**Background**

We sell science kits to schools and hobby shops. Teachers ask for a first robot that children of eight and over can build in one lesson and that shows how shaking becomes movement. We want a small vibrating mouse robot kit that runs by itself across a table. It has no controller or sensors and carries nothing.

**Goals**

- Run forward on a smooth, dry indoor surface.
- Carry on along a wall that it meets at a slant.
- Let the builder correct its course by hand, without tools.
- Offer a lively and a gentler setting.
- Run for two hours on one alkaline household cell of 1.5 V, changed without tools. A cell put in backwards must not connect.
- Look like a mouse.

**Constraints**

- Volume: 20,000 kits a year.
- Built size: at most 115 mm long, 65 mm wide and 80 mm high.
- Mass with cell: at most 65 g.
- Fingers and hair must be kept away from anything that spins. The toy is to pass EN 71-1 and EN IEC 62115.
- The builder has a small screwdriver and pliers, and no glue or soldering iron.
- Direct cost: at most 4 euros a kit without the cell, with tooling spread over three years.
- We are a plastic kit maker and pack loose parts. We can afford at most two minutes of hand work on each kit, and we want simple moulds, with moving slides only where nothing else will do.

**Design reasoning**

**Making a shake into a step**

The mouse has to step forward without wheels or gears. I stand it on springy legs that lean back, so each foot is behind its root. When the body is pushed down, the legs flex and drive it forward. When it is thrown up, the feet come free and slip after it. So the shake must have an up-and-down part larger than the weight.

I expect 62 g, which is 0.61 N. A bought M2 × 6 screw and lock nut weigh about 0.4 g. At a radius of 9.2 mm on a spinning disc they give close to 4 g·mm. At 6,800 rpm (712 rad/s) that is 4 × 10⁻⁶ × 712² = 2 N, more than three times the weight. An inner hole at 6 mm gives about 1.3 N, the gentler setting.

With the motor shaft upright, the force would run round level, with no upward part. With the shaft crosswise, the disc would sit to one side and turn the mouse. So the shaft lies lengthwise, on the centreline.

The motor is the standard toy frame 130 for 1.5 V, chosen for price. It turns at 9,000 rpm unloaded and stalls at 2.5 mN·m. With the cell down to 1.3 V and a running load of about 0.25 mN·m, it makes 7,800 × (1 − 0.25/2.17) ≈ 6,900 rpm, so I count on 6,800. It can bear 0.6 mN·m continuously, so it needs no reducer.

**Which cell, and where**

The motor draws about 0.4 A, so two hours take 0.8 Ah. An AA cell would give that easily, but at 23 g against 11.5 g it brings the mouse to 73.5 g before its larger holder is counted. That breaks the limit, so I take an AAA.

Motor case and cell holder end to end need 50 + 60.5 = 110.5 mm, contact tags included. With a 12 mm roller ahead of them that passes 115 mm. Side by side they fit, but the disc leaves the centreline. I stack them: motor under a flat deck, cell above it. The deck is 97 mm long, 56.6 mm wide and 3 mm thick, with its top 32 mm above the floor.

The disc is 24 mm across and its top runs in a window in the deck, 0.55 mm below the deck's upper face. The screw and nut keep 1.4 mm from both ends of the window. Left open, the window would bare the disc for about 6 mm between ears and holder. So a hood on the deck closes it, 1 mm thick and 1.35 mm clear of the disc. Below, the motor case widens into a guard, 1.7 mm clear of the disc and 4.7 mm above the floor.

**Legs that can be bent**

Moulded legs would spring, but they would not keep a new bend. The legs are 0.6 mm stainless spring wire, leaning 6°, with an upright loop as a runner. Three feet stand on any table without rocking; they are 78 mm apart lengthwise and 44 mm across. All three legs are alike, so one set-up of the wire former makes 60,000 a year, which serves the cost.

The disc is nearest the front foot, which takes about three quarters of the shake: 1.5 N plus 0.3 N of weight, say 1.8 N. The lever from the start of the leg's bend to the foot is 4 mm. That gives 7.2 N·mm on a section modulus of 0.021 mm³, or 340 MPa. Friction at the foot can more than double this, so leg life has to be tested.

**One deck to carry it all**

A flat-cut deck would need separate ears, posts and spacers. At 20,000 a year a mould pays, and the deck becomes one ABS piece with ears, bosses and posts. Everything draws up or down, so the mould has no slides. ABS takes tapping screws directly. Boss heights are set so that one screw, 3 × 8, serves legs, eyes, motor case and tail; the holder and switch use four 2 × 6.

The eyes are two loose PP rollers on upright posts. Each post is 0.3 mm taller than its roller, so the screw tightens on the post and the roller stays free. The rim stands about half a millimetre past the deck's edge.

**Holding a motor that shakes**

Motor cans vary, so a close moulded seat would rattle or jam. The PP case has two vees under the can, and a 20 × 13 mm sponge pad lies between can and deck. The gap is 2 mm and the pad 3 mm, so it is squeezed by a third. At 80 kPa it presses with about 20 N. The overhung disc lifts the can at the front vee with 2 × 32/19.5 = 3.3 N, and the pad puts about 11 N there.

Behind the motor, 1.3 mm of shaft would spin bare and could wind up hair. There the case's rear wall carries a box that reaches up to the deck and ends 0.7 mm behind the shaft. The box is open above, so the motor still drops in and the mould still needs no slide.

The disc is acetal, pressed 0.05 mm tight on the knurled 2 mm shaft. Its blind bore stops on the shaft's end and so sets its place.

**A cell that must stay in touch**

The holder is ABS, on two posts of the deck. It is the one piece whose mould has slides, because both end walls need slots. In front, a brass contact has a raised pip behind a moulded keeper. Only the cell's nub reaches through; a flat end stops 0.4 mm short of the pip. At the rear, a leaf of spring steel presses with an estimated 1.5 to 4.6 N over the range of cell lengths.

The body shakes at 2/0.062 = 32 m/s², which puts 0.37 N on the cell. A PP hoop snaps under the holder's flanks and should let go at about 15 N, so fingers can remove it.

**Wiring without solder**

Plugs would cost more than the leads. Motor and switch come soldered together as one loom, and the disc, with its weight already on, is pressed on at the same bench. Two leads are left free. They rise through holes in the deck; the builder twists their strands through the contact tags and pushes a rubber sleeve over each. The lead between motor and switch is 60 mm long, so either can be fitted while the other lies beside it.

The order of building:

1. Fix the motor, in its case, under the deck.
2. Slide the switch into its notch from behind.
3. Add legs, rollers and tail.
4. Fit the contacts in the holder, and screw it down over the tail's screw.
5. Join the leads, then put in cell and hoop.

To change the shake, the builder takes off the motor case, which has two screws, and moves the weight.

**Against the brief**

- Runs forward: to be tested.
- Walls: to be tested. The rollers touch first only where the wall lies at roughly 30° to 45° to the path. At shallower angles the deck's smooth flank rubs instead, and at steeper ones the nose hits first. That stays open: if the mouse sticks there, the rollers must stand further out, still as its eyes.
- Course set by hand: to be tested. The front leg bends by hand; how far that turns the mouse, only a run will show.
- Two settings: met, 2 N and 1.3 N.
- Two hours: to be tested. 0.8 Ah is about all an AAA gives at this current, which leaves no margin; if it stops early, a motor that draws less has to replace this one.
- Cell change without tools: to be tested, since the hoop's 15 N is an estimate. Reversed cell: met, 0.4 mm clear.
- Mouse look: met, with ears, eyes and tail.
- Size: met, at 103 × 56.6 × 69 mm over the tail ball, against 115 × 65 × 80 mm.
- Mass: not shown yet. The estimate of 62 g is only 3 g under the limit of 65 g; to be weighed, and the deck must lose plastic if the kit is over.
- Spinning parts: to be tested, for fingers and for hair. The guard covers the disc below and the hood covers it above, and the shaft's tail runs in the motor case's box. The slots for the leads beside that box are about 3 mm wide, too narrow for a finger; hair would have to turn twice, in through the gap of about half a millimetre between can and box and back round the motor's rear boss, to reach the shaft. Both standards are to be tested.
- Builder's tools: met. The pad is self-adhesive, and the rest is screwed, pressed, snapped or twisted.
- Built in one lesson from the age of eight: to be tested with a class, since the builder drives 12 screws and twists two joints.
- Two minutes of hand work: to be tested. It covers four soldered joints, two shrink tubes, the weight's screw and nut, one pressed disc, and packing the loose parts. Should it take longer, the loom must be bought ready soldered.
- Simple moulds: met; only the holder has slides.
- Cost: not costed. The standard motor, like legs, shared screws and twisted leads serve it. Before release, parts, hand work and moulds, these spread over 60,000 kits, must be priced against the 4 euros.

Two more weak spots remain. The rear sleeve sits 3.5 mm above the level of the switch knob, so a finger must come from the side or behind. The disc's bore may vary by 0.035 mm against a press of 0.05 mm, so its mould pin must be trimmed at the first shots.

design.py (build123d, millimetres) builds the pieces and their assembly, and ends with product, the parts list, where each made piece names the folder of its shop programs. Its other words: bodies: what moves as one, the first standing still; joins: how the copies of a body hold; joints: a tree, each at 0 in the pose drawn; holds_by: the pair that keeps a setting, or hand, or load; flexible: thin and springy; stops: copies that meet at the end of a range; rolls: how it runs on the floor; cables: drawn only; order: each copy with the way it comes from, and how far; show: about six seconds of the product at work; along: threaded on before the wire is fixed; limbs: a latch, tab or flap that bends as part of its piece; yearly: how many are made in a year; spec: the ratings, loads, sizes and flows of such a product; turn: leaves its place by turning; drives: what moves each axis; tolerances: datums, sizes and fits that matter, by piece. Part 1 of 2:

FILE: design.py
"""Sliding mouse: a motor spins an unbalanced disc, and three leaning wire legs turn the shaking into travel."""

from math import acos, cos, degrees, radians, sin, tan

from build123d import *


# The nose points to -x, the tail to +x.
DRAFT, FINE_DRAFT = 1, 0.6
PRESS, SLIP, CRUSH_W = 0.1, 0.15, 0.35  # interference over crush ribs, play between the ribs, and their width
LEAD_IN, ROOT_R, RIM_ROOT_R = 0.3, 0.4, 0.15
PILOT_3, PILOT_2 = 2.4, 1.6  # for 3 mm and 2 mm tapping screws
UP = (Align.CENTER, Align.CENTER, Align.MIN)
DOWN = (Align.CENTER, Align.CENTER, Align.MAX)

# Deck
DECK_Z, DECK_T, DECK_EDGE_R = 29, 3, 0.8
DECK_TOP = DECK_Z + DECK_T
DECK_LENGTH, DECK_HALF, WIDEST_X = 97, 28.3, 19
DECK_SIDE = [(-47.4, 3.2), (-44.5, 6.8), (-39, 11.8), (-30, 18), (-20, 22.8), (-5, 26.7), (8, 28), (WIDEST_X, DECK_HALF), (30, 27.9), (37, 26.2), (43, 21.3), (47.2, 12.9)]
DECK_REAR, NOTCH_R = 50, 1.2  # the switch's notch takes the tip off the outline
EAR_X, EAR_T, EAR_LEAN, EAR_EDGE_R = -24.4, 2.5, 5, 0.4
EAR_Y, EAR_R, EAR_H, EAR_ROOT_Y = 12.1, 6.5, 13.6, 19.4  # the ears have draft, and so don't bulge past their root
BROW_Y, BROW_H, BROW_RISE = 5.2, 4.5, 0.6
WINDOW_X, WINDOW_SIZE = -13.8, (10.6, 21.8)
HOOD_ROOM, HOOD_T = 0.8, 1  # the hood over the window: its room above the deck's top, and its wall
NOSE_AT, HIPS_AT = (-41.3, 0), [(36.4, -22), (36.4, 22)]
LEGS_AT = [NOSE_AT, *HIPS_AT]
BOSS_D, NOSE_BOSS_D, LEG_BOSS_H, UNDER_BOSS_H = 6, 6.8, 4.7, 2
GUIDE_X, GUIDE_L, GUIDE_T, GUIDE_GAP, GUIDE_H = 3.6, 1.2, 1.1, 1, 1
EYES_AT = [(-34.6, -8.5), (-34.6, 8.5)]
EYE_POST_D, EYE_POST_H = 4.8, 3.1  # the screw tightens on the post and leaves the roller free
EYE_RELIEF_D, EYE_RELIEF = 2.8, 2  # the thread only grazes the post's thin wall, and so doesn't swell it
LUGS_AT, LUG_BOSS_H = [(0.7, -17), (0.7, 17)], 3.2
PEGS_AT, PEG_D, PEG_H = [(-4.6, -14.2), (-4.6, 14.2)], 2, 2
POSTS_X, POST_D, POST_FLOOR = (-4, 24), 5, 1
TAIL_X, TAIL_BOSS_H, TAIL_PLAY = 32, 4.5, 0.35  # the tail is screwed down under the holder
FRONT_WAY, REAR_WAY, WAY_D = (6.8, -15.3), (37.6, -15.1), 2

# Eye rollers
ROLLER_D, ROLLER_T, ROLLER_RIM_Z = 11.8, 1.3, 1.3
ROLLER_HUB_D, ROLLER_H, ROLLER_BORE = 7, 2.8, 5.1

# Legs and tail
WIRE_D, LOOP_R, KINK_R, LOOP_ANGLE, ARM_L = 0.6, 1.9, 1.3, 285, 0.9
KINK_ANGLE = degrees(acos(KINK_R / (KINK_R + LOOP_R)))
NECK = (KINK_R + LOOP_R) * sin(radians(KINK_ANGLE))  # from a loop's centre to the straight wire
LEG_LEAN, TAIL_LEAN, TAIL_L = 6, 24, 30.5
LEG_Z = DECK_Z - WIRE_D / 2
LEG_L = (LEG_Z - KINK_R * (1 - sin(radians(LEG_LEAN))) - LOOP_R - WIRE_D / 2) / cos(radians(LEG_LEAN)) - NECK
HIP_X, HIP_Z, LEG_FLEX = NECK + ARM_L + KINK_R, 2, 4  # where a leg springs, and how far
TAIL_Z = DECK_TOP + WIRE_D / 2
TAIL_TIP = (NECK + ARM_L + KINK_R * cos(radians(TAIL_LEAN)) + (TAIL_L + NECK) * sin(radians(TAIL_LEAN)), 0, KINK_R * (1 - sin(radians(TAIL_LEAN))) + (TAIL_L + NECK) * cos(radians(TAIL_LEAN)))
BALL_D, BALL_SEAM, BALL_ROOM_D, BALL_ROOM_H = 10, 0.9, 6.6, 3.2
SOCKET_D, SOCKET_BORE, SOCKET_H, BALL_PEG_H, PEG_RIBS, LOOP_ROOM, WIRE_GROOVE = 4.2, 2.2, 4.2, 3.6, 6, 0.7, 1

# Motor, standard toy frame size 130
CAN_D, CAN_FLATS, CAN_L, CAN_WALL = 20.1, 15.1, 25, 0.6
FRONT_BOSS_D, FRONT_BOSS_L, REAR_BOSS_D, REAR_BOSS_L = 6.15, 1.7, 10, 2.3
SHAFT_D, SHAFT_L, SHAFT_TAIL = 2, 9.4, 1.3  # the shaft's tail takes the thrust while the disc is pressed on
MOTOR_TAG_Y, MOTOR_TAG_Z, MOTOR_TAG_L = 7.6, 1.7, 3.5
CORE_D, CORE_X, CORE_L, AIR_GAP, COIL_D, COIL_END, COMMUTATOR_D, BRUSH_ROOM_D, MAGNETS_END = 13, 5.5, 9, 0.3, 10.5, 2.5, 4, 9, 19
KNURL_FROM, KNURL_L, KNURL_TEETH, KNURL_DEPTH = -9, 5.5, 12, 0.08

# Motor pad: sponge, drawn at its free thickness. Squeezed by a third against the deck, it presses the can into the case's two vees with about 20 N.
# 8 N keeps it seated against the shaking; a can of 20.4 by 15.4 seats too, and only squeezes it more.
SPONGE_L, SPONGE_W, SPONGE_R, SPONGE_X = 20, 13, 1, 11
SPONGE_T, SPONGE_SQUEEZE = 3, 1
CASE_TOP = CAN_FLATS / 2 + SPONGE_T - SPONGE_SQUEEZE
MOTOR_X, MOTOR_Z = -4.3, DECK_Z - CASE_TOP

# Disc
DISC_D, DISC_T = 24, 1.6
HUB_D, HUB_L, HUB_PRESS, BORE_FLOOR = 5, 8.6, 0.05, 2.3  # the bore is blind, and stops on the shaft's end
DISC_X = MOTOR_X - SHAFT_L - BORE_FLOOR
WEIGHT_RADII, WEIGHT_HOLE, WEIGHT_ROWS, WEIGHT_TURN = (6, 9.2), 2.1, 4, 10  # the weight in an inner hole shakes less

# Motor case, measured from the motor's front face and axis
CASE_WALL, CASE_PLAY, BULKHEAD_T = 1, 0.3, 1.1
GUARD_R, GUARD_FRONT, GUARD_REAR, GUARD_FRONT_R, GUARD_REAR_R = 14.7, -19.5, -2.6, 4, 6
CRADLE_X, CRADLE_R, CRADLE_DROP = 12, 2.5, 0.6  # the square rear part: where it starts, its corners, and how much deeper it is
CASE_DEPTH = CAN_FLATS / 2 + CASE_PLAY + CASE_WALL
VEES, VEE_ANGLE, MOTOR_END_PLAY = ((1.5, 3.5), (21.5, 22.5)), 80, 0.25  # each vee's ends along the can, and the angle between its flanks
LUG_T, LUG_D, LUG_HOLE, PEG_PLAY = 1.8, 7.4, 3.3, 0.3
VENTS_X, VENT_W, VENT_H, VENT_Y = (15.5, 19.2), 1.8, 4, 8
COVER_ROOM, COVER_FLOOR = 0.8, 2  # the box round the shaft's tail: its room behind the shaft, and its floor

# Cell, standard IEC LR03 (AAA); the holder takes all, from 43.5 to 44.5 long and up to 10.5 across, with a nub of 0.8 or more
CELL_D, CELL_L, NUB_D, NUB_L = 10.3, 44.3, 3.7, 1.2

# Cell holder, measured from its middle and the cell's axis
HOLDER_X, HOLDER_Z, HOLDER_L, HOLDER_WALL = 11.3, 44, 54, 1.4
HOLDER_HALF, HOLDER_BASE_HALF, HOLDER_BOTTOM, HOLDER_KNEE, HOLDER_RIM = 7.4, 4.8, -8.7, -5.5, 3
END_TOP, END_R, FRONT_TOP_HALF, REAR_TOP_HALF, PAD_HALF, PAD_FROM, PAD_TO = 6.6, 1.2, 5.9, 4.9, 7.8, -2.5, 3.2
BAY = HOLDER_L / 2 - HOLDER_WALL
FLOOR = HOLDER_BOTTOM + HOLDER_WALL
POST_H = HOLDER_Z + HOLDER_BOTTOM - DECK_TOP
CHEEK_L, CHEEK_Y, CHEEK_TOP = 3.3, 4.7, 4.4
STOP_Y, STOP_TOP = 3.6, -1.4  # a block on each rear cheek stops the cell before the leaf yields
GROOVE_W, GROOVE_Y, GROOVE_DEPTH = 0.3, 4.45, 2.2  # behind each block, for the foot of the spring contact
LEDGE_W, LEDGE_ANGLE = 1, 30  # under each flank, for the hoop's barbs; the hoop pulls off with about 15 N
SCOOP_R, SCOOP_BOTTOM = 14, -3.8
SADDLES_X, SADDLE_H, RIB_T, BACKING_Y = (-19, 8.5), 4.3, 1, (-1.2, 2)
COLLAR_D, COLLAR_H, POST_PLAY, HOLDER_HOLE = 7.4, 1.2, 0.3, 2.3
KEY_W, KEY_H, KEY_Z, PIN_D, PIN_AT = 5.2, 1.2, 3.8, 1.2, (-4.6, 5.2)
KEY_RIBS, KEY_RIB_PITCH, KEY_SHORT = 3, 1.8, 0.2  # the ribbed key holds the keeper
PIN_RIBS, PIN_PRESS = 4, 0.03  # the pin only steadies it, and is light enough not to split the corner of the wall
KEEPER_HALF, KEEPER_T, APRON_T, APRON_BOTTOM = 5.6, 2, 1, -2
RAMP_L, RAMP_ANGLE, RAMP_R = 1.8, 25, 7.7  # a hollow in the keeper's rear face leads the cell's nub down, and curves the straight edge above it
PLUS_X, PIP_D, PIP_H = -23.4, 2.4, 0.6  # the plus contact's face, and its pip that reaches into the apron
CELL_TIP = PLUS_X + PIP_H
CELL_END = CELL_TIP + CELL_L

# Cell hoop, measured from the cell's axis
HOOP_X, HOOP_L, HOOP_WALL, HOOP_PLAY, HOOP_R = -1.3, 5, 1.6, 0.1, 4.4
HOOP_TOP, HOOP_TIP, HOOP_BARB, HOOP_EDGE_R = 8.3, -9.7, 0.8, 0.6
HOOP_WEB, HOOP_WEB_AT, HOOP_NOTCH = 1.3, -1.15, 0.9

# Contacts and sleeves
PLUS_TAG, MINUS_TAG = (-4.6, 1.3), (-3.8, 1.8)  # y of the outer face, and z
PLUS_OUT, MINUS_OUT, TAG_HOLE_OUT = 3.6, 2.9, 1.7  # from the end wall; the minus tag is short and high, to leave a finger room at the switch
TAG_W, TAG_SLOT = 2.4, 1.4
TAG_TIP_R, TAG_HOLE, CORNER_R = 0.8, 1, 0.3
PLUS_T, PLUS_R, PLUS_HALF, PLUS_FROM, PLUS_TO = 0.3, 0.4, 3.6, -3.5, 2.9
MINUS_T, MINUS_R, MINUS_HALF, MINUS_TOP = 0.2, 1.2, 3.8, 5
MINUS_FOOT, MINUS_LIFT = STOP_TOP - GROOVE_DEPTH, GROOVE_DEPTH + 0.1  # the contact goes in this much higher, and is pushed down into its grooves
BARB_BITE, BARB_L = 0.15, 1.6
MINUS_BARB = [(MINUS_FOOT, GROOVE_Y - 2 * BARB_BITE), (MINUS_FOOT + BARB_L, GROOVE_Y + BARB_BITE), (MINUS_FOOT + BARB_L, MINUS_HALF)]  # z and y of its corners
RELIEF_W, RELIEF_Y = 0.6, MINUS_TAG[0] + MINUS_R + 2 * MINUS_T
# Leaf, bow and back spring as one: 1.5 N on the shortest cell, 4.6 N on the longest, and 6.4 N (900 MPa) with a cell pushed to the stop
BOW_R, BOW_SLANT, TOE_ANGLE, TOE_L, BOW_PRELOAD = 1, 16, 60, 0.8, 11
TOE_HALF, NARROWS_FROM, NARROWS_TO = 1.1, 1.2, 4.4  # the toe reaches the least minus pole of IEC 60086-2, 4.3 across and sunk by 0.5
MARK_Z, MARK_L, MARK_W, MARK_DEPTH = -0.6, 4, 1.1, 0.4  # the plus sign that shows which way the cell goes in
SLEEVE_D, SLEEVE_BORE, SLEEVE_L = 4.4, 1.5, 2.5
SHRINK_D, SHRINK_BORE, SHRINK_L, SHRINK_FROM = 2.4, 1.4, 9, 1.6
LEAD_D, STRANDS_D, CHANNEL_DEPTH = 1.3, 0.45, 0.9  # each lead lies in a channel of the end wall, where its sleeve holds it down
CHANNEL_FALL = 40  # the rear channel slopes down toward the deck
SLEEVE_GAP = LEAD_D - CHANNEL_DEPTH

# Slide switch, measured from the underside of its plate
SWITCH_X, SWITCH_PITCH, SWITCH_BOSS_D, SWITCH_BOSS_H = 43, 22, 4.6, 1.6
SWITCH_PLATE, SWITCH_BODY, SWITCH_PLAY = (7, 27, 0.5), (6.4, 15.4, 6.5), 0.6
KNOB, THROW, TERMINAL_PITCH, TERMINAL, TERMINAL_BEND = (3, 3.6, 6), 3.5, 4.8, (0.4, 1.6, 4.5), 50
SWITCH_Z = DECK_TOP + SWITCH_BOSS_H
SWITCH_SCREWS_AT = [(SWITCH_X, -SWITCH_PITCH / 2), (SWITCH_X, SWITCH_PITCH / 2)]


def taper(height, angle=DRAFT):
    return height * tan(radians(angle))


def both_sides(points):
    """A closed outline from the corners of its right half."""
    return [*points, *[(-u, v) for u, v in reversed(points)]]


def between(x0, x1, top, depth, lean=DRAFT):
    """The slab from x0 to x1 at height top, which narrows downward by its draft."""
    with BuildPart() as slab:
        with BuildSketch(Plane.XZ):
            Polygon((x0, top), (x0 + taper(depth, lean), top - depth), (x1 - taper(depth, lean), top - depth), (x1, top), align=None)
        extrude(amount=DECK_HALF, both=True)
    return slab.part


def boss(d, height, root_r):
    """A drafted boss on z = 0 with a round rim, and a fillet at its root unless something must seat there."""
    with BuildPart() as part:
        with BuildSketch(Plane.XZ) as half:
            foot = [(d / 2 + root_r + 0.02, -DECK_EDGE_R), (d / 2 + root_r + 0.02, 0), (d / 2, 0)] if root_r else [(d / 2, -DECK_EDGE_R), (d / 2, 0)]
            Polygon((0, -DECK_EDGE_R), *foot, (d / 2 - taper(height), height), (0, height), align=None)
            fillet(half.vertices().sort_by_distance((d / 2, height, 0))[0], LEAD_IN)
            if root_r:
                fillet(half.vertices().sort_by_distance((d / 2, 0, 0))[0], root_r)
        revolve(axis=Axis.Z)
    return part.part


def crush_ribs(bore, count, interference):
    """The section of the ribs on a peg: they flatten in the bore, and take up the mouldings' scatter."""
    with BuildSketch() as ribs:
        with PolarLocations(bore / 2, count):
            Rectangle(bore / 2, CRUSH_W)
        Circle((bore + interference) / 2, mode=Mode.INTERSECT)
    return ribs.sketch


def ears():
    """Two ears and the brow between them: one wall that thins toward the top and blends into the deck."""
    front, rear, tall, foot = EAR_X, EAR_X + EAR_T, EAR_H + 1, 2 * ROOT_R
    with BuildPart() as plate:
        with BuildSketch(Plane.YZ.offset(front - foot)):
            with BuildLine():
                brow = ThreePointArc((0, BROW_H + BROW_RISE), (BROW_Y / 2, BROW_H + 0.75 * BROW_RISE), (BROW_Y, BROW_H))
                crown = CenterArc((EAR_Y, EAR_H - EAR_R), EAR_R, 6, 164)
                Line(brow @ 1, crown @ 1)
                Polyline(crown @ 0, (EAR_ROOT_Y, -DECK_EDGE_R), (0, -DECK_EDGE_R), brow @ 0)
            make_face()
            mirror(about=Plane.YZ)
        extrude(amount=EAR_T + 2 * foot)
        with BuildSketch(Plane.XZ) as side:
            Polygon(
                (front - foot, 0), (front - foot, -DECK_EDGE_R), (rear + foot, -DECK_EDGE_R), (rear + foot, 0), (rear, 0),
                (rear - taper(tall, FINE_DRAFT), tall), (front + taper(tall, EAR_LEAN), tall), (front, 0), align=None,
            )
            fillet([side.vertices().sort_by_distance((x, 0, 0))[0] for x in (front, rear)], 0.7)
        extrude(amount=DECK_HALF, both=True, mode=Mode.INTERSECT)
        fillet(plate.faces().sort_by(SortBy.AREA)[-2:].edges().filter_by(lambda edge: edge.center().Z > 1), EAR_EDGE_R)
    return plate.part


def hood():
    """A low roof that closes the disc's window on the back."""
    with BuildPart() as roof:
        with BuildSketch(Plane.XY.offset(-DECK_EDGE_R)):
            with Locations((WINDOW_X, 0)):
                Rectangle(WINDOW_SIZE[0] + 2 * HOOD_T, WINDOW_SIZE[1] + 2 * HOOD_T)
        extrude(amount=DECK_EDGE_R + HOOD_ROOM + HOOD_T, taper=DRAFT)
        fillet(roof.edges().filter_by(lambda edge: edge.center().Z > 0), ROOT_R)
    return roof.part


def deck_windows():
    """A window for the disc, open below and closed by the hood, and two ways for the leads."""
    with BuildPart() as windows:
        with BuildSketch():
            with Locations((WINDOW_X, 0)):
                RectangleRounded(*WINDOW_SIZE, 1)
        extrude(amount=DECK_T + HOOD_ROOM, taper=DRAFT)
        with BuildSketch(Plane.XY.offset(DECK_T)):
            with Locations(FRONT_WAY, REAR_WAY):
                Circle(WAY_D / 2)
        extrude(amount=-DECK_T, taper=DRAFT)
    return windows.part


def deck_pilots(side):
    """The drafted pilot holes that screws enter from above (side 1) or from below (side -1)."""
    holes = {
        1: (
            (EYES_AT, PILOT_3, DECK_T + EYE_POST_H, -UNDER_BOSS_H),
            ([(TAIL_X, 0)], PILOT_3, DECK_T, -TAIL_BOSS_H),
            (SWITCH_SCREWS_AT, PILOT_2, DECK_T + SWITCH_BOSS_H, -UNDER_BOSS_H),
            ([(x, 0) for x in POSTS_X], PILOT_2, DECK_T + POST_H, POST_FLOOR),
        ),
        -1: ((LEGS_AT, PILOT_3, 0, DECK_T + LEG_BOSS_H), (LUGS_AT, PILOT_3, 0, DECK_T + LUG_BOSS_H)),
    }
    pins = []
    for places, d, mouth, end in holes[side]:
        with BuildPart() as pin:
            with BuildSketch(Plane.XZ):
                narrow = d / 2 - taper(abs(mouth - end), FINE_DRAFT)
                entry = [(d / 2 + 0.2, mouth), (d / 2, mouth - side * LEAD_IN)]
                if places is EYES_AT:
                    entry = [(EYE_RELIEF_D / 2, mouth), (EYE_RELIEF_D / 2 - taper(EYE_RELIEF, FINE_DRAFT), mouth - EYE_RELIEF), (d / 2, mouth - EYE_RELIEF - LEAD_IN)]
                Polygon((0, mouth), *entry, (narrow, end), (0, end), align=None)
            revolve(axis=Axis.Z)
        pins += [Pos(x, y) * pin.part for x, y in places]
    return pins


def make_deck():
    top = Plane.XY.offset(DECK_T)
    with BuildPart() as deck:
        with BuildSketch():
            with BuildLine():
                Spline((-DECK_LENGTH / 2, 0), *DECK_SIDE, (DECK_REAR, 0), *[(x, -y) for x, y in reversed(DECK_SIDE)], periodic=True)
            make_face()
        extrude(amount=DECK_T)
        fillet(deck.edges().filter_by(GeomType.LINE, reverse=True), DECK_EDGE_R)

        with Locations(top):
            add(hood())
        add(deck_windows(), mode=Mode.SUBTRACT)

        # The switch comes wired to the motor, so it slides into a notch from behind
        with BuildSketch() as notch:
            front, rear, half = SWITCH_X - (SWITCH_BODY[0] + SWITCH_PLAY) / 2, DECK_LENGTH / 2, (SWITCH_BODY[1] + SWITCH_PLAY) / 2
            side = [(front, half), (rear, half), (rear, DECK_HALF), (DECK_REAR + 1, DECK_HALF)]
            Polygon(*[(x, -y) for x, y in side], *reversed(side), align=None)
            fillet(notch.vertices().group_by(Axis.X)[0], ROOT_R)
            fillet(notch.vertices().sort_by_distance((rear, 0, 0))[:2], NOTCH_R)
        extrude(amount=DECK_T, mode=Mode.SUBTRACT)

        with Locations(top):
            add(ears())

        # Bosses and posts on the back
        for places, d, height, root_r in (
            ([NOSE_AT], NOSE_BOSS_D, LEG_BOSS_H, ROOT_R),
            (HIPS_AT, BOSS_D, LEG_BOSS_H, RIM_ROOT_R),
            (LUGS_AT, BOSS_D, LUG_BOSS_H, ROOT_R),
            (EYES_AT, EYE_POST_D, EYE_POST_H, LEAD_IN),
            (SWITCH_SCREWS_AT, SWITCH_BOSS_D, SWITCH_BOSS_H, ROOT_R),
            ([(x, 0) for x in POSTS_X], POST_D, POST_H, ROOT_R),
        ):
            shape = boss(d, height, root_r)
            with Locations(top), Locations(*places):
                add(shape)

        # Bosses and pegs on the belly, and a pair of ribs that keeps each leg from swinging
        for places, d, height, root_r in (
            (EYES_AT, BOSS_D, UNDER_BOSS_H, ROOT_R),
            (SWITCH_SCREWS_AT, SWITCH_BOSS_D, UNDER_BOSS_H, ROOT_R),
            ([(TAIL_X, 0)], BOSS_D, TAIL_BOSS_H, ROOT_R),
            (PEGS_AT, PEG_D, PEG_H, 0),
        ):
            shape = boss(d, height, root_r)
            with Locations(*places):
                add(shape, rotation=(180, 0, 0))
        with BuildSketch(Plane.XY.offset(DECK_EDGE_R)):
            with Locations(*[(x + GUIDE_X, y) for x, y in LEGS_AT]), GridLocations(0, GUIDE_GAP + GUIDE_T, 1, 2):
                Rectangle(GUIDE_L, GUIDE_T)
        extrude(amount=-DECK_EDGE_R - GUIDE_H, taper=DRAFT)

        # A like pair on the back for the tail
        with BuildSketch(top.offset(-DECK_EDGE_R)):
            with Locations((TAIL_X + GUIDE_X, 0)), GridLocations(0, GUIDE_GAP + GUIDE_T, 1, 2):
                Rectangle(GUIDE_L, GUIDE_T)
        extrude(amount=DECK_EDGE_R + GUIDE_H, taper=DRAFT)

        add(deck_pilots(1) + deck_pilots(-1), mode=Mode.SUBTRACT)
    return deck.part


def make_roller():
    with BuildPart() as roller:
        with BuildSketch(Plane.XZ) as section:
            bore, hub, rim = ROLLER_BORE / 2, ROLLER_HUB_D / 2, ROLLER_D / 2
            Polygon((bore, 0), (hub - 0.05, 0), (hub, ROLLER_RIM_Z), (rim, ROLLER_RIM_Z), (rim, ROLLER_RIM_Z + ROLLER_T), (hub, ROLLER_RIM_Z + ROLLER_T), (hub - 0.05, ROLLER_H), (bore, ROLLER_H), align=None)
            fillet(section.vertices().group_by(Axis.X)[-1], 0.4)
            chamfer(section.vertices().group_by(Axis.X)[0].sort_by(Axis.Y)[0], LEAD_IN)
        revolve(axis=Axis.Z)
    return roller.part


def root_eye():
    """The flat eye round a screw at the origin, and the short arm that leaves it along +x."""
    with BuildLine() as eye:
        arm = Line((NECK, 0), (NECK + ARM_L, 0))
        kink = JernArc(arm @ 0, (-1, 0), KINK_R, -KINK_ANGLE)
        JernArc(kink @ 1, kink % 1, LOOP_R, LOOP_ANGLE)
    return eye.edges()


def drawn_wire(edges):
    path = Wire(edges)
    with BuildPart() as wire:
        with BuildSketch(Plane(path @ 0, z_dir=path % 0)):
            Circle(WIRE_D / 2)
        sweep(path=path)
    return wire.part


def make_leg():
    down = Vector(sin(radians(LEG_LEAN)), -cos(radians(LEG_LEAN)))
    with BuildLine() as side:
        hip = JernArc((NECK + ARM_L, 0), (1, 0), KINK_R, LEG_LEAN - 90)
        shank = Line(hip @ 1, hip @ 1 + down * LEG_L)
        ankle = JernArc(shank @ 1, down, KINK_R, -KINK_ANGLE)
        JernArc(ankle @ 1, ankle % 1, LOOP_R, LOOP_ANGLE)
    return drawn_wire([*root_eye(), *[Plane.XZ * edge for edge in side.edges()]])


def make_tail():
    up = Vector(sin(radians(TAIL_LEAN)), cos(radians(TAIL_LEAN)))
    with BuildLine() as side:
        root = JernArc((NECK + ARM_L, 0), (1, 0), KINK_R, 90 - TAIL_LEAN)
        Line(root @ 1, root @ 1 + up * TAIL_L)
    with BuildLine() as loop:
        kink = JernArc((0, -NECK), (0, 1), KINK_R, -KINK_ANGLE)
        JernArc(kink @ 1, kink % 1, LOOP_R, LOOP_ANGLE)
    return drawn_wire([*root_eye(), *[Plane.XZ * edge for edge in side.edges()], *[tail_tip() * edge for edge in loop.edges()]])


def tail_tip():
    """The plane of the tail's loop: y runs up the wire, z points to the rear."""
    return Plane(TAIL_TIP, x_dir=(0, 1, 0), z_dir=(cos(radians(TAIL_LEAN)), 0, -sin(radians(TAIL_LEAN))))


def make_ball():
    with BuildPart() as ball:
        with BuildSketch(Plane.XZ):
            Circle(BALL_D / 2)
            with Locations((0, BALL_SEAM)):
                Rectangle(BALL_D, BALL_D, align=(Align.MIN, Align.MAX), mode=Mode.INTERSECT)
            floor, lean = BALL_SEAM - BALL_ROOM_H, taper(BALL_ROOM_H, 2)
            Polygon((SOCKET_D / 2 - lean, BALL_SEAM), (SOCKET_D / 2, floor), (BALL_ROOM_D / 2 - lean, floor), (BALL_ROOM_D / 2, BALL_SEAM), align=None, mode=Mode.SUBTRACT)
        revolve(axis=Axis.Z)
        with Locations((0, 0, BALL_SEAM)):
            CounterSinkHole(SOCKET_BORE / 2, SOCKET_BORE / 2 + 0.1, SOCKET_H, 60)
    return ball.part


def loop_room():
    """The recess in the cap for the tail's loop, and the groove that the wire leaves by."""
    with BuildPart() as room:
        with BuildSketch(Plane.XY.offset(BALL_SEAM)):
            Circle(BALL_ROOM_D / 2)
            Rectangle(WIRE_GROOVE, BALL_D / 2 + 0.5, align=(Align.CENTER, Align.MAX))
        extrude(amount=LOOP_ROOM, taper=4)
    return room.part


def make_ball_cap():
    with BuildPart() as cap:
        with BuildSketch(Plane.XZ):
            Circle(BALL_D / 2)
            with Locations((0, BALL_SEAM)):
                Rectangle(BALL_D, BALL_D, align=(Align.MIN, Align.MIN), mode=Mode.INTERSECT)
        revolve(axis=Axis.Z)
        add(loop_room(), mode=Mode.SUBTRACT)
        with Locations((0, 0, BALL_SEAM + LOOP_ROOM)):
            Cylinder(LOOP_R - WIRE_D / 2 - 0.1, LOOP_ROOM, align=DOWN)
            Cylinder((SOCKET_BORE - SLIP) / 2, LOOP_ROOM + BALL_PEG_H, align=DOWN)
        chamfer(cap.edges().sort_by(Axis.Z)[0], LEAD_IN)
        with BuildSketch(Plane.XY.offset(BALL_SEAM)):
            add(crush_ribs(SOCKET_BORE, PEG_RIBS, PRESS))
        extrude(amount=LEAD_IN - BALL_PEG_H)
    return cap.part


def make_motor_can():
    with BuildPart() as can:
        with BuildSketch(Plane.YZ):
            Circle(CAN_D / 2)
            Rectangle(CAN_D, CAN_FLATS, mode=Mode.INTERSECT)
        extrude(amount=CAN_L)
        fillet(can.faces().sort_by(Axis.X)[0].edges(), 0.8)
        for x, d, length in ((0, FRONT_BOSS_D, -FRONT_BOSS_L), (CAN_L, REAR_BOSS_D, REAR_BOSS_L)):
            with BuildSketch(Plane.YZ.offset(x)):
                Circle(d / 2)
            extrude(amount=length)
        with Locations((CAN_L, -MOTOR_TAG_Y, MOTOR_TAG_Z), (CAN_L, MOTOR_TAG_Y, -MOTOR_TAG_Z)):
            Box(MOTOR_TAG_L, 0.3, 1.6, align=(Align.MIN, Align.CENTER, Align.CENTER))
        # The bore between the magnets, the brush room and the two plain bearings
        for x0, x1, d in ((CAN_WALL, MAGNETS_END, CORE_D + 2 * AIR_GAP), (MAGNETS_END, CAN_L - 1.6, BRUSH_ROOM_D), (-FRONT_BOSS_L, CAN_L + REAR_BOSS_L, SHAFT_D + 0.05)):
            with BuildSketch(Plane.YZ.offset(x0)):
                Circle(d / 2)
            extrude(amount=x1 - x0, mode=Mode.SUBTRACT)
    return can.part


def make_motor_armature():
    with BuildPart() as armature:
        # Shaft, spacer and commutator, and the windings
        for x0, x1, d in ((-SHAFT_L, CAN_L + REAR_BOSS_L + SHAFT_TAIL, SHAFT_D), (CAN_WALL + 0.1, CAN_L - 1.7, COMMUTATOR_D), (CORE_X - COIL_END, CORE_X + CORE_L + COIL_END, COIL_D)):
            with BuildSketch(Plane.YZ.offset(x0)):
                Circle(d / 2)
            extrude(amount=x1 - x0)
        chamfer(armature.edges().sort_by(Axis.X)[0], 0.2)
        # Straight knurl for the disc
        with BuildSketch(Plane.YZ.offset(KNURL_FROM)):
            with PolarLocations(SHAFT_D / 2, KNURL_TEETH):
                RegularPolygon(KNURL_DEPTH, 4)
        extrude(amount=KNURL_L, mode=Mode.SUBTRACT)
        # Three-pole core
        with BuildSketch(Plane.YZ.offset(CORE_X)):
            Circle(CORE_D / 2)
            with PolarLocations(CORE_D / 2, 3):
                Rectangle(2, 1.6, mode=Mode.SUBTRACT)
        extrude(amount=CORE_L)
    return armature.part


def make_motor_pad():
    with BuildPart() as pad:
        with BuildSketch():
            RectangleRounded(SPONGE_L, SPONGE_W, SPONGE_R)
        extrude(amount=SPONGE_T)
    return pad.part


def make_disc():
    with BuildPart() as disc:
        Cylinder(DISC_D / 2, DISC_T, align=UP)
        fillet(disc.edges().sort_by(Axis.Z)[-1], 0.4)
        with Locations((0, 0, DISC_T)):
            Cone(HUB_D / 2, HUB_D / 2 - taper(HUB_L - DISC_T), HUB_L - DISC_T, align=UP)
        fillet(disc.edges().filter_by(GeomType.CIRCLE).filter_by(lambda edge: abs(edge.radius - HUB_D / 2) < 0.01), 0.6)
        for radius in WEIGHT_RADII:
            with PolarLocations(radius, WEIGHT_ROWS):
                Hole(WEIGHT_HOLE / 2)
        with Locations((0, 0, HUB_L)):
            CounterSinkHole((SHAFT_D - HUB_PRESS) / 2, SHAFT_D / 2 + LEAD_IN, HUB_L - BORE_FLOOR, 60)
    return disc.part


def trough(half, depth, corner, x0, x1):
    """A U about the motor's axis, open at the deck, drafted on its four sides; corner is the radius of its lower corners."""
    with BuildPart() as body:
        with BuildSketch(Plane.YZ.offset(x0)):
            with BuildLine():
                rise = 0 if corner == half else corner - depth
                bow = CenterArc((half - corner, rise), corner, -90, 90 - DRAFT)
                Polyline(bow @ 1, ((bow @ 1).X + taper(CASE_TOP - (bow @ 1).Y), CASE_TOP), (0, CASE_TOP), (0, (bow @ 0).Y))
                if corner < half:
                    Line((0, -depth), bow @ 0)
            make_face()
            mirror(about=Plane.YZ)
        extrude(amount=x1 - x0)
        add(between(x0, x1, CASE_TOP, CASE_TOP + depth), mode=Mode.INTERSECT)
    return body.part


def case_body(inset):
    """Guard, motor trough and square cradle as one solid: the outside at inset 0, the room at one wall."""
    half, depth = CAN_D / 2 + CASE_PLAY + CASE_WALL - inset, CASE_DEPTH - inset
    with BuildPart() as body:
        add(trough(GUARD_R - inset, GUARD_R + 1, GUARD_R - inset, GUARD_FRONT + inset, GUARD_REAR - inset))
        for end, radius in ((0, GUARD_FRONT_R), (-1, GUARD_REAR_R)):
            fillet(body.faces().sort_by(Axis.X)[end].edges().sort_by(Axis.Z)[:-1], radius - inset)
        add(trough(half, depth, half, GUARD_REAR - 3, CAN_L))
        add(trough(half + 0.2, depth + CRADLE_DROP, CRADLE_R - inset, CRADLE_X + inset, CAN_L + MOTOR_END_PLAY + taper(CASE_TOP + CAN_FLATS / 2) + CASE_WALL - inset))
    return body.part


def case_vents():
    """Two slots in each lower corner of the cradle let air to the brushes."""
    depth = CASE_DEPTH + CRADLE_DROP + 1
    with BuildPart() as vents:
        with BuildSketch(Plane.XY.offset(-depth)):
            with Locations(*[(x, side * (VENT_Y + 3)) for x in VENTS_X for side in (-1, 1)]):
                Rectangle(VENT_W + 0.5, 6)
        extrude(amount=VENT_H + 1, taper=3)
    return vents.part


def case_notch():
    """The rear wall stays low, under the motor's rear boss and its tags."""
    with BuildPart() as notch:
        with BuildSketch(Plane.XY.offset(CASE_TOP)):
            with Locations((CAN_L + 1, 0)):
                Rectangle(5, CAN_D - 1)
        extrude(amount=-CASE_TOP - REAR_BOSS_D / 2 - CASE_PLAY, taper=3)
    return notch.part


def tail_cover():
    """A box that shuts in the shaft's tail; it stands on the low rear wall, and is open at the deck and toward the motor."""
    floor = -REAR_BOSS_D / 2 - CASE_PLAY
    front, back = CAN_L + 2 * MOTOR_END_PLAY, CAN_L + REAR_BOSS_L + SHAFT_TAIL + COVER_ROOM
    half = taper(CASE_TOP, FINE_DRAFT) - floor
    with BuildPart() as cover:
        for height in (CASE_TOP - floor, -COVER_FLOOR):
            with BuildSketch(Plane.XY.offset(floor)):
                with Locations((front, 0)):
                    Rectangle(back + CASE_WALL - front, 2 * (half + CASE_WALL), align=(Align.MIN, Align.CENTER))
            extrude(amount=height, taper=FINE_DRAFT)
        with BuildSketch(Plane.XY.offset(CASE_TOP)):
            with Locations((front - 1, 0)):
                Rectangle(back + 1 - front, 2 * half, align=(Align.MIN, Align.CENTER))
        extrude(amount=floor - CASE_TOP, taper=FINE_DRAFT, mode=Mode.SUBTRACT)
    return cover.part


def make_motor_case():
    lugs = [(x - MOTOR_X, y) for x, y in LUGS_AT]
    with BuildPart() as case:
        add(case_body(0))

        # Two lugs for the screws, and a web from each to the guard
        with BuildSketch(Plane.XY.offset(CASE_TOP)):
            lug_x, lug_y = lugs[1]
            with Locations((lug_x, 0)):
                SlotCenterToCenter(2 * lug_y, LUG_D, rotation=90)
            (x0, y0), (x1, y1) = (GUARD_REAR - GUARD_REAR_R, GUARD_R - 0.3), (lug_x - LUG_D / 4, lug_y + 0.42 * LUG_D)
            Polygon((x0, -y0), (x1, -y1), (x1, y1), (x0, y0), align=None)
        extrude(amount=-LUG_T)
        add(case_body(CASE_WALL), mode=Mode.SUBTRACT)

        # Two vees that bear on the can's round flanks, and a bulkhead before its front face
        with BuildPart(mode=Mode.PRIVATE) as ribs:
            for x0, x1 in VEES:
                add(between(x0, x1, 0, CAN_D, lean=-FINE_DRAFT))
            with BuildSketch(Plane.YZ):
                apex = CAN_D / 2 / sin(radians(VEE_ANGLE / 2))
                Polygon((0, -apex), (taper(apex + 1, VEE_ANGLE / 2), 1), (-taper(apex + 1, VEE_ANGLE / 2), 1), align=None)
            extrude(amount=CAN_L, mode=Mode.SUBTRACT)
            face = -MOTOR_END_PLAY - taper(CASE_TOP + CAN_FLATS / 2, FINE_DRAFT)
            add(between(face - BULKHEAD_T, face, CASE_TOP - 0.5, CAN_D, lean=-FINE_DRAFT))
            add(case_body(CASE_WALL / 2), mode=Mode.INTERSECT)
        add(ribs.part)
        with BuildSketch(Plane.YZ.offset(-2)):
            seat = FRONT_BOSS_D / 2 + CASE_PLAY
            Circle(seat)
            Polygon(*both_sides([(seat, 0), (seat + taper(CASE_TOP, 5), CASE_TOP)]), align=None)
        extrude(amount=3, mode=Mode.SUBTRACT)

        add(case_notch(), mode=Mode.SUBTRACT)
        add(case_vents(), mode=Mode.SUBTRACT)
        add(tail_cover())
        with Locations(*lugs):
            Hole(LUG_HOLE / 2)
        with Locations(*[(x - MOTOR_X, y) for x, y in PEGS_AT]):
            Hole((PEG_D + PEG_PLAY) / 2)
    return case.part


def holder_room(out=0):
    """The right half of the holder's inside section; out moves it into the wall."""
    half = HOLDER_HALF - HOLDER_WALL + out
    return [(HOLDER_BASE_HALF - 0.7 + out, FLOOR - out), (half - taper(12), HOLDER_KNEE + 0.4 - out), (half, END_TOP + 1)]


def between_end_walls():
    """All that lies between the drafted inner faces of the holder's end walls."""
    half = BAY + taper(HOLDER_L / 2 - FLOOR, FINE_DRAFT)
    return between(-half, half, HOLDER_L / 2, HOLDER_L, FINE_DRAFT)


def lead_channel(way):
    """Where a lead's channel starts on the front wall (way -1) or the rear wall (1); it runs along -y."""
    (y, z), fall = (PLUS_TAG, 0) if way < 0 else (MINUS_TAG, CHANNEL_FALL)
    return Location((way * HOLDER_L / 2, y, z), (fall, 0, 0))


def make_holder():
    flank = HOLDER_HALF - taper(HOLDER_RIM - HOLDER_KNEE, FINE_DRAFT)
    base = [(HOLDER_BASE_HALF, HOLDER_BOTTOM), (HOLDER_HALF, HOLDER_KNEE)]
    floor = Plane.XY.offset(FLOOR - 0.2)

    # Cheeks on both sides of each contact, two ribs behind the plus contact and two saddles for the cell
    with BuildPart() as fittings:
        with BuildSketch(floor):
            with GridLocations(2 * BAY, 2 * (CHEEK_Y + 2), 2, 2):
                Rectangle(2 * CHEEK_L, 4)
        extrude(amount=CHEEK_TOP - floor.origin.Z, taper=FINE_DRAFT)
        with BuildSketch(floor):  # the cell's stops
            with Locations((BAY, 0)), GridLocations(0, 2 * (STOP_Y + 1), 1, 2):
                Rectangle(2 * CHEEK_L, 2)
        extrude(amount=STOP_TOP - floor.origin.Z, taper=FINE_DRAFT)
        with Locations((BAY - GROOVE_W, 0, MINUS_FOOT)):  # the spring contact's grooves
            Box(CHEEK_L, 2 * GROOVE_Y, MINUS_LIFT, align=(Align.MIN, Align.CENTER, Align.MIN), mode=Mode.SUBTRACT)
        with BuildSketch(floor):
            with Locations(*[(PLUS_X - PLUS_T + 0.03, y) for y in BACKING_Y]):
                Rectangle(3, RIB_T + 0.2, align=(Align.MAX, Align.CENTER))
        extrude(amount=PLUS_TO - 0.5 - floor.origin.Z, taper=FINE_DRAFT)
        with BuildPart() as saddles:
            with BuildSketch(floor):
                with Locations(*[(x, 0) for x in SADDLES_X]):
                    Rectangle(RIB_T + 0.1, 2 * HOLDER_HALF)
            extrude(amount=SADDLE_H, taper=FINE_DRAFT)
            Cylinder(CELL_D / 2 + 0.1, HOLDER_L, rotation=(0, 90, 0), mode=Mode.SUBTRACT)

    with BuildPart() as bay:
        with BuildSketch(Plane.YZ):
            Polygon(*both_sides([*base, (flank, HOLDER_RIM)]), align=None)
            Polygon(*both_sides(holder_room()), align=None, mode=Mode.SUBTRACT)
        extrude(amount=HOLDER_L / 2, both=True)
        with BuildSketch(Plane.XZ):
            with Locations((0, SCOOP_BOTTOM + SCOOP_R)):
                Circle(SCOOP_R)
            with Locations((HOOP_X + HOOP_WEB_AT - HOLDER_X, HOLDER_RIM)):  # a notch for the hoop's web
                Rectangle(HOOP_WEB + 0.3, 2 * HOOP_NOTCH)
        extrude(amount=PAD_HALF, both=True, mode=Mode.SUBTRACT)
        add(fittings.part)
        with BuildSketch(Plane.YZ):
            Polygon(*both_sides([*base, (flank, HOLDER_RIM), (flank - 1, CHEEK_TOP + 0.1)]), align=None)
        extrude(amount=HOLDER_L / 2, both=True, mode=Mode.INTERSECT)
        add(between_end_walls(), mode=Mode.INTERSECT)

    with BuildPart() as holder:
        # End walls, each with two side pads, a slot for a contact's tag and a channel for its lead
        for way, top_half, (tag_y, tag_z), lift in ((-1, FRONT_TOP_HALF, PLUS_TAG, 0), (1, REAR_TOP_HALF, MINUS_TAG, MINUS_LIFT)):
            with BuildSketch(Plane.YZ.offset(way * HOLDER_L / 2)) as wall:
                Polygon(*both_sides([*base, (HOLDER_HALF, PAD_FROM), (PAD_HALF, PAD_FROM), (PAD_HALF, PAD_TO), (top_half, END_TOP)]), align=None)
                fillet(wall.vertices().sort_by(Axis.Y)[-4:], END_R)
                with Locations((tag_y - 0.05, tag_z + lift / 2)):
                    Rectangle(TAG_SLOT, TAG_W + 0.1 + lift, align=(Align.MIN, Align.CENTER), mode=Mode.SUBTRACT)
            extrude(amount=-way * 2 * HOLDER_WALL)
            with Locations(lead_channel(way) * Location((0, LEAD_D / 2 - PAD_HALF / 2, 0))):
                Box(2 * CHANNEL_DEPTH, PAD_HALF, LEAD_D + 0.1, mode=Mode.SUBTRACT)
        add(between_end_walls(), mode=Mode.SUBTRACT)
        add(bay.part)

        # A ledge under each flank for the hoop's barbs
        with BuildSketch(Plane.YZ.offset(HOOP_X - HOLDER_X)):
            root, drop = HOLDER_HALF - LEDGE_W, taper(LEDGE_W, LEDGE_ANGLE)
            Polygon((root, HOLDER_KNEE - drop), (root - 0.1, HOLDER_BOTTOM), (HOLDER_HALF + LEDGE_W, HOLDER_KNEE + drop), align=None)
            mirror(about=Plane.YZ)
        extrude(amount=HOOP_L / 2 + LEAD_IN, both=True, mode=Mode.SUBTRACT)

        # A notch in the rear wall's lower edge, in which the tail lies
        stem = Location((TAIL_X - HOLDER_X, 0, TAIL_Z - HOLDER_Z)) * tail_tip().location
        with Locations(stem * Location((0, 0, -WIRE_D / 2 - TAIL_PLAY))):
            Box(WIRE_D + 2 * TAIL_PLAY, NECK + TAIL_L, 2 * HOLDER_WALL, align=(Align.CENTER, Align.MAX, Align.MIN), mode=Mode.SUBTRACT)

        # Collars that sit on the deck's posts
        with Locations(*[(x - HOLDER_X, 0, HOLDER_BOTTOM) for x in POSTS_X]):
            Cone(COLLAR_D / 2 - taper(COLLAR_H), COLLAR_D / 2, COLLAR_H, align=DOWN)
            Cone((POST_D + POST_PLAY) / 2, (POST_D + POST_PLAY) / 2 - taper(COLLAR_H, 3), COLLAR_H, align=DOWN, mode=Mode.SUBTRACT)
            Hole(HOLDER_HOLE / 2)

        # Holes for the keeper's key and pin, and the polarity mark
        with BuildSketch(Plane.YZ.offset(-HOLDER_L / 2)):
            with Locations((0, KEY_Z)):
                Rectangle(KEY_W, KEY_H)
            with Locations(PIN_AT):
                Circle(PIN_D / 2)
        extrude(amount=HOLDER_WALL, mode=Mode.SUBTRACT)
        with BuildSketch(Plane.YZ.offset(-HOLDER_L / 2)):
            with Locations((0, MARK_Z)):
                Rectangle(MARK_L, MARK_W)
                Rectangle(MARK_W, MARK_L)
        extrude(amount=MARK_DEPTH, mode=Mode.SUBTRACT)
    return holder.part


def keeper_ramp():
    """The sloping hollow that pushes a cell back on its spring as the nub goes down behind the keeper."""
    slope = Plane((PLUS_X + APRON_T - RAMP_L, 0, END_TOP)).rotated((0, -RAMP_ANGLE, 0))
    with BuildPart() as ramp:
        with BuildSketch(slope.offset(KEEPER_T)):
            Circle(RAMP_R, align=(Align.MIN, Align.CENTER))
        extrude(amount=-END_TOP)
    return ramp.part


def make_keeper():
    """Covers the plus contact; its apron lets only the cell's nub through. Drawn in the holder's coordinates."""
    back, reach = PLUS_X + APRON_T, PLUS_X + APRON_T + BAY
    key_l = reach + HOLDER_WALL - KEY_SHORT
    with BuildPart() as keeper:
        with BuildSketch(Plane.YZ.offset(back)) as bar:
            with Locations((0, END_TOP)):
                Rectangle(2 * KEEPER_HALF, KEEPER_T, align=(Align.CENTER, Align.MAX))
            fillet(bar.vertices().group_by(Axis.Y)[-1], 0.5)
        extrude(amount=-reach)
        with Locations((-BAY, 0, END_TOP)):
            Box(0.9, KEY_W + 0.6, KEEPER_T, align=(Align.MIN, Align.CENTER, Align.MAX), mode=Mode.SUBTRACT)
        with BuildSketch(Plane.YZ.offset(back)):
            Polygon(*both_sides([(CHEEK_Y - 0.3, APRON_BOTTOM), (CHEEK_Y - 0.3, END_TOP - 1)]), align=None)
            with Locations((0, APRON_BOTTOM)):
                SlotCenterToCenter(-2 * APRON_BOTTOM, NUB_D + 1, rotation=90, mode=Mode.SUBTRACT)
        extrude(amount=-APRON_T)
        with BuildSketch(Plane.YZ.offset(back)):
            with Locations((0, KEY_Z)):
                Rectangle(KEY_W - SLIP, KEY_H - SLIP)
        extrude(amount=-key_l)
        # Crush ribs round the key
        with BuildSketch(Plane.YZ.offset(back)):
            with Locations((0, KEY_Z)):
                Rectangle(KEY_W + PRESS, CRUSH_W)
                with GridLocations(KEY_RIB_PITCH, 0, KEY_RIBS, 1):
                    Rectangle(CRUSH_W, KEY_H + PRESS)
        extrude(amount=SLIP - key_l)
        with Locations((back, 0, KEY_Z)):
            Box(reach - 0.9, KEY_W - SLIP, KEEPER_T, align=(Align.MAX, Align.CENTER, Align.MIN))
        with BuildSketch(Plane.YZ.offset(-BAY)):
            with Locations(PIN_AT):
                Circle((PIN_D - SLIP) / 2)
        extrude(amount=KEY_SHORT - HOLDER_WALL)
        with BuildSketch(Plane.YZ.offset(-BAY)):
            with Locations(PIN_AT):
                add(crush_ribs(PIN_D, PIN_RIBS, PIN_PRESS))
        extrude(amount=KEY_SHORT + SLIP - HOLDER_WALL)
        add(keeper_ramp(), mode=Mode.SUBTRACT)
    return keeper.part


def tag(face_x, way, t, radius, out, y, z):
    """A contact's side tag: it leaves the plate whose face is at face_x, bends to way (+1 rearward) and runs out through the end wall."""
    tip = way * (HOLDER_L / 2 + out)
    with BuildPart() as strip:
        with BuildSketch(Plane.XY.offset(z)):
            with BuildLine():
                root = Line((face_x + way * t / 2, 0), (face_x + way * t / 2, y + t + radius))
                bend = JernArc(root @ 1, root % 1, radius + t / 2, way * 90)
                Line(bend @ 1, (tip, y + t / 2))
            trace(line_width=t)
        extrude(amount=TAG_W / 2, both=True)
        fillet(strip.edges().filter_by(Axis.Y).sort_by_distance((tip, y, z))[:2], TAG_TIP_R)
        with Locations(Location((way * (HOLDER_L / 2 + TAG_HOLE_OUT), y, z), (90, 0, 0))):
            Hole(TAG_HOLE / 2)
    return strip.part


def make_plus_contact():
    """Drawn in the holder's coordinates."""
    with BuildPart() as contact:
        with BuildSketch(Plane.YZ.offset(PLUS_X)):
            with Locations((0, PLUS_FROM)):
                RectangleRounded(2 * PLUS_HALF, PLUS_TO - PLUS_FROM, CORNER_R, align=(Align.CENTER, Align.MIN))
        extrude(amount=-PLUS_T)
        add(tag(PLUS_X, -1, PLUS_T, PLUS_R, PLUS_OUT, *PLUS_TAG))
        for x, mode in ((PLUS_X, Mode.ADD), (PLUS_X - PLUS_T, Mode.SUBTRACT)):
            with Locations(Plane.YZ.offset(x)):
                Cone(PIP_D / 2 + PIP_H, PIP_D / 2, PIP_H, align=UP, mode=mode)
    return contact.part


def bow_length():
    """The straight of the spring leaf that brings its toe to the cell's end."""
    mid, slant = BOW_R + MINUS_T / 2, radians(BOW_SLANT)
    return (BAY - MINUS_T - 2 * mid - CELL_END) / sin(slant)


def make_minus_contact():
    """Drawn in the holder's coordinates."""
    mid = BOW_R + MINUS_T / 2
    with BuildPart() as contact:
        with BuildSketch(Plane.XZ):
            with BuildLine():
                back = Line((BAY - MINUS_T / 2, MINUS_FOOT), (BAY - MINUS_T / 2, MINUS_TOP))
                bow = JernArc(back @ 1, back % 1, mid, 180 - BOW_SLANT)
                leaf = Line(bow @ 1, bow @ 1 + bow % 1 * bow_length())
                toe = JernArc(leaf @ 1, leaf % 1, mid, TOE_ANGLE)
                Line(toe @ 1, toe @ 1 + toe % 1 * TOE_L)
            trace(line_width=MINUS_T)
        extrude(amount=MINUS_HALF, both=True)

        # The leaf narrows to its toe
        start, down = Plane.XZ.from_local_coords(leaf @ 0), Vector(-sin(radians(BOW_SLANT)), 0, -cos(radians(BOW_SLANT)))
        with BuildSketch(Plane(start, x_dir=down, z_dir=down.cross(Vector(0, 1, 0)))):
            end = 2 * bow_length()
            Polygon((NARROWS_FROM, MINUS_HALF), (NARROWS_TO, TOE_HALF), (end, TOE_HALF), (end, MINUS_HALF + 1), (NARROWS_FROM, MINUS_HALF + 1), align=None)
            mirror(about=Plane.XZ)
        extrude(amount=2 * BOW_R, both=True, mode=Mode.SUBTRACT)

        # Two barbs on the foot bite into the outer ends of the holder's grooves
        with BuildSketch(Plane.YZ.offset(BAY)):
            Polygon(*both_sides([(y, z) for z, y in MINUS_BARB[:2]]), align=None)
        extrude(amount=-MINUS_T)

        with Locations((BAY, RELIEF_Y, MINUS_TAG[1])):
            Box(1, MINUS_HALF, TAG_W + 2 * RELIEF_W, align=(Align.CENTER, Align.MAX, Align.CENTER), mode=Mode.SUBTRACT)
        add(tag(BAY - MINUS_T, 1, MINUS_T, MINUS_R, MINUS_OUT, *MINUS_TAG))
    return contact.part


def make_hoop():
    """A clip that snaps under the holder's flanks and keeps the cell from shaking out."""
    inner = HOLDER_HALF + HOOP_PLAY
    outer, barb = inner + HOOP_WALL, HOLDER_HALF - HOOP_BARB
    slope = tan(radians(LEDGE_ANGLE))
    catch = HOLDER_KNEE - HOOP_BARB * slope
    with BuildPart() as hoop:
        with BuildSketch() as band:
            Polygon(*both_sides([(outer - 0.7, HOOP_TIP), (outer, HOOP_TIP + 2), (outer, HOOP_TOP)]), align=None)
            fillet(band.vertices().group_by(Axis.Y)[-1], HOOP_R)
            with BuildSketch(mode=Mode.SUBTRACT) as room:
                Polygon(*both_sides([(inner + 0.1, HOOP_TIP), (barb, catch - 1), (barb, catch), (inner, HOLDER_KNEE + HOOP_PLAY * slope), (inner, HOOP_TOP - HOOP_WALL)]), align=None)
                fillet(room.vertices().group_by(Axis.Y)[-1], HOOP_R - HOOP_WALL)
        extrude(amount=HOOP_L / 2, both=True)
        ends = hoop.edges().group_by(Axis.Z)[0] + hoop.edges().group_by(Axis.Z)[-1]
        fillet([edge for edge in ends if edge.bounding_box().max.Y > HOOP_TOP - 0.1 or abs(edge.center().X) > outer - 0.1], HOOP_EDGE_R)

        # A web under the arch bears on the cell, and its ends drop into the notches of the holder's rims
        with BuildSketch(Plane.XY.offset(HOOP_WEB_AT)):
            add(room.sketch_local)
            with Locations((0, HOLDER_RIM - HOOP_NOTCH + 0.2)):
                Rectangle(2 * outer, HOOP_TOP, align=(Align.CENTER, Align.MIN), mode=Mode.INTERSECT)
            Circle(CELL_D / 2, mode=Mode.SUBTRACT)
            Rectangle(CELL_D + 1, 2 * CHEEK_TOP, mode=Mode.SUBTRACT)
        extrude(amount=HOOP_WEB / 2, both=True)
    return hoop.part


def make_sleeve():
    with BuildPart() as sleeve:
        Cylinder(SLEEVE_D / 2, SLEEVE_L, align=UP)
        Hole(SLEEVE_BORE / 2)
    return sleeve.part


def make_shrink_tube():
    with BuildPart() as tube:
        Cylinder(SHRINK_D / 2, SHRINK_L, align=DOWN)
        Hole(SHRINK_BORE / 2)
    return tube.part


def terminal_places():
    """Where the two wired terminals leave the switch; the middle one is bent toward the motor."""
    z = -SWITCH_BODY[2]
    return [Location((0, -TERMINAL_PITCH, z)), Location((0, 0, z + 0.3), (0, TERMINAL_BEND, 0))]


def make_switch_body():
    with BuildPart() as switch:
        with BuildSketch():
            RectangleRounded(*SWITCH_PLATE[:2], 0.4)
            with GridLocations(0, SWITCH_PITCH, 1, 2):
                Circle(1.15, mode=Mode.SUBTRACT)
        extrude(amount=SWITCH_PLATE[2])
        Box(*SWITCH_BODY, align=DOWN)
        with Locations(*terminal_places(), (0, TERMINAL_PITCH, -SWITCH_BODY[2])):
            Box(*TERMINAL, align=DOWN)
        Box(KNOB[0] + 0.2, KNOB[1] + THROW, 2, mode=Mode.SUBTRACT)
        Box(KNOB[0] + 1.8, KNOB[1] + 2 * THROW + 3.5, 3.1, align=DOWN, mode=Mode.SUBTRACT)
    return switch.part


def make_switch_slider():
    with BuildPart() as slider:
        with Locations((0, 0, -0.05)):
            Box(KNOB[0] + 1.7, KNOB[1] + THROW + 3, 3, align=DOWN)
            Box(KNOB[0], KNOB[1], KNOB[2] + SWITCH_PLATE[2], align=UP)
        with BuildSketch(Plane.YZ):
            with Locations((0, KNOB[2] + SWITCH_PLATE[2])), GridLocations(1.1, 0, 3, 1):
                Circle(0.3)
        extrude(amount=KNOB[0], both=True, mode=Mode.SUBTRACT)
    return slider.part


def make_cell():
    with BuildPart() as cell:
        Cylinder(CELL_D / 2, CELL_L - NUB_L, align=UP)
        fillet(cell.edges().filter_by(GeomType.CIRCLE), 0.5)
        Cylinder(NUB_D / 2, CELL_L, align=UP)
    return cell.part


def make_screw(d, length, head_d, head_h, point):
    """A pan head screw with a cross recess; point is the length of its tapered tip."""
    with BuildPart() as screw:
        with BuildSketch(Plane.XZ):
            with BuildLine():
                tip = max(d / 2 - point, d / 10)
                Polyline((0, head_h), (0, -length), (tip, -length), (d / 2, point - length), (d / 2, 0), (head_d / 2, 0), (head_d / 2, 0.5 * head_h))
                ThreePointArc((head_d / 2, 0.5 * head_h), (0.39 * head_d, 0.83 * head_h), (0.22 * head_d, head_h))
                Line((0.22 * head_d, head_h), (0, head_h))
            make_face()
        revolve(axis=Axis.Z)
        with BuildSketch(Plane.XZ, Plane.YZ):
            Polygon(*both_sides([(0.08 * head_d, 0.3 * head_h), (0.28 * head_d, head_h)]), align=None)
        extrude(amount=0.12 * d, both=True, mode=Mode.SUBTRACT)
    return screw.part

def make_tapping_screw(d, length):
    return make_screw(d, length, 1.9 * d, 0.83 * d, 0.8 * d)


def make_nut():
    """M2, with a nylon ring that keeps it from shaking loose."""
    with BuildPart() as nut:
        with BuildSketch():
            RegularPolygon(2, 6, major_radius=False)
        extrude(amount=1.6)
        with Locations((0, 0, 1.6)):
            Cone(1.9, 1.6, 0.6, align=UP)
        Hole(1)
    return nut.part


if __name__ == "__main__":
    motor = Location((MOTOR_X, 0, MOTOR_Z))
    disc = Location((DISC_X, 0, MOTOR_Z), (0, 90, 180 + WEIGHT_TURN))
    holder = Location((HOLDER_X, 0, HOLDER_Z))
    switch = Location((SWITCH_X, 0, SWITCH_Z))
    tail = Location((TAIL_X, 0, TAIL_Z))
    ball = tail * tail_tip().location * Location((0, 0, -BALL_SEAM - LOOP_ROOM / 2))
    over = (180, 0, 0)
    leg, roller, sleeve, shrink_tube = make_leg(), make_roller(), make_sleeve(), make_shrink_tube()
    screw, small_screw = make_tapping_screw(3, 8), make_tapping_screw(2, 6)
    assembly = Compound(children=[
        Location((0, 0, DECK_Z)) * make_deck(),  # Deck-1
        motor * make_motor_case(),  # Motor case-1
        motor * make_motor_can(),  # Motor can-1
        motor * make_motor_armature(),  # Motor armature-1
        motor * Location((SPONGE_X, 0, CAN_FLATS / 2)) * make_motor_pad(),  # Motor pad-1
        disc * make_disc(),  # Disc-1
        disc * Location((WEIGHT_RADII[1], 0, 0), over) * make_screw(2, 6, 4, 1.6, 0.25),  # Weight screw-1
        disc * Location((WEIGHT_RADII[1], 0, DISC_T)) * make_nut(),  # Weight nut-1
        *[Location((x, y, DECK_Z - LUG_T), over) * screw for x, y in LUGS_AT],  # Case screw
        *[Location((x, y, LEG_Z)) * leg for x, y in LEGS_AT],  # Leg
        *[Location((x, y, LEG_Z - WIRE_D / 2), over) * screw for x, y in LEGS_AT],  # Leg screw
        *[Location((x, y, DECK_TOP)) * roller for x, y in EYES_AT],  # Eye roller
        *[Location((x, y, DECK_TOP + EYE_POST_H)) * screw for x, y in EYES_AT],  # Eye screw
        tail * make_tail(),  # Tail wire-1
        Location((TAIL_X, 0, TAIL_Z + WIRE_D / 2)) * screw,  # Tail screw-1
        ball * make_ball(),  # Tail ball-1
        ball * make_ball_cap(),  # Tail ball cap-1
        switch * make_switch_body(),  # Switch body-1
        switch * Location((0, THROW / 2, 0)) * make_switch_slider(),  # Switch slider-1
        *[Location((x, y, SWITCH_Z + SWITCH_PLATE[2])) * small_screw for x, y in SWITCH_SCREWS_AT],  # Switch screw
        *[switch * place * Location((0, 0, -SHRINK_FROM)) * shrink_tube for place in terminal_places()],  # Shrink tube
        holder * make_holder(),  # Cell holder-1
        holder * make_keeper(),  # Contact keeper-1
        holder * make_plus_contact(),  # Plus contact-1
        holder * make_minus_contact(),  # Minus spring contact-1
        *[holder * Location((way * (HOLDER_L / 2 + SLEEVE_GAP), y + 0.1, z), (0, way * 90, 0)) * sleeve for way, (y, z) in ((-1, PLUS_TAG), (1, MINUS_TAG))],  # Terminal sleeve
        *[Location((x, 0, HOLDER_Z + FLOOR)) * small_screw for x in POSTS_X],  # Holder screw
        Location(Plane.YZ.offset(HOOP_X)) * Location((0, HOLDER_Z, 0)) * make_hoop(),  # Cell hoop-1
        holder * Location((CELL_END, 0, 0), (0, -90, 0)) * make_cell(),  # Cell-1
    ])


def lead(*stations):
    return [["body", list(point), list(way)] for point, way in stations]


def on_terminal(k, along):
    point = (terminal_places()[k] * Location((0, 0, -along))).position
    return point.X + SWITCH_X, point.Y, point.Z + SWITCH_Z


def by_tag(way, along, out=SLEEVE_GAP - LEAD_D / 2):
    """A point along a lead's channel from its tag, and out from the end wall."""
    return (Location((HOLDER_X, 0, HOLDER_Z)) * lead_channel(way) * Location((way * out, -along, 0))).position


RPM, PIN_BAND = 6800, 0.035
LEGS = ("front leg", "left leg", "right leg")
MOTOR_TAG_X = MOTOR_X + CAN_L + MOTOR_TAG_L
TO_SWITCH = (sin(radians(TERMINAL_BEND)), 0, cos(radians(TERMINAL_BEND)))
UP_CHANNEL = (0, cos(radians(CHANNEL_FALL)), sin(radians(CHANNEL_FALL)))
BALL_FRONT = [-cos(radians(TAIL_LEAN)), 0, sin(radians(TAIL_LEAN))]
ORANGE, PALE, GREY = "clear #ff7a00 plastic", "clear #f0dcd8 plastic", "#d6d0cc plastic"
MOTOR = f"brushed DC motor, frame 130, can {CAN_D} x {CAN_FLATS} x {CAN_L}, knurled shaft {SHAFT_D} x {SHAFT_L}, 1.5 V, 9000 rpm, 0.6 W"
SWITCH = "slide switch, 1 pole 2 throws, 1 A, with mounting flange"
product = {
    "name": "Sliding mouse, vibrating toy robot kit",
    "yearly": 20000,
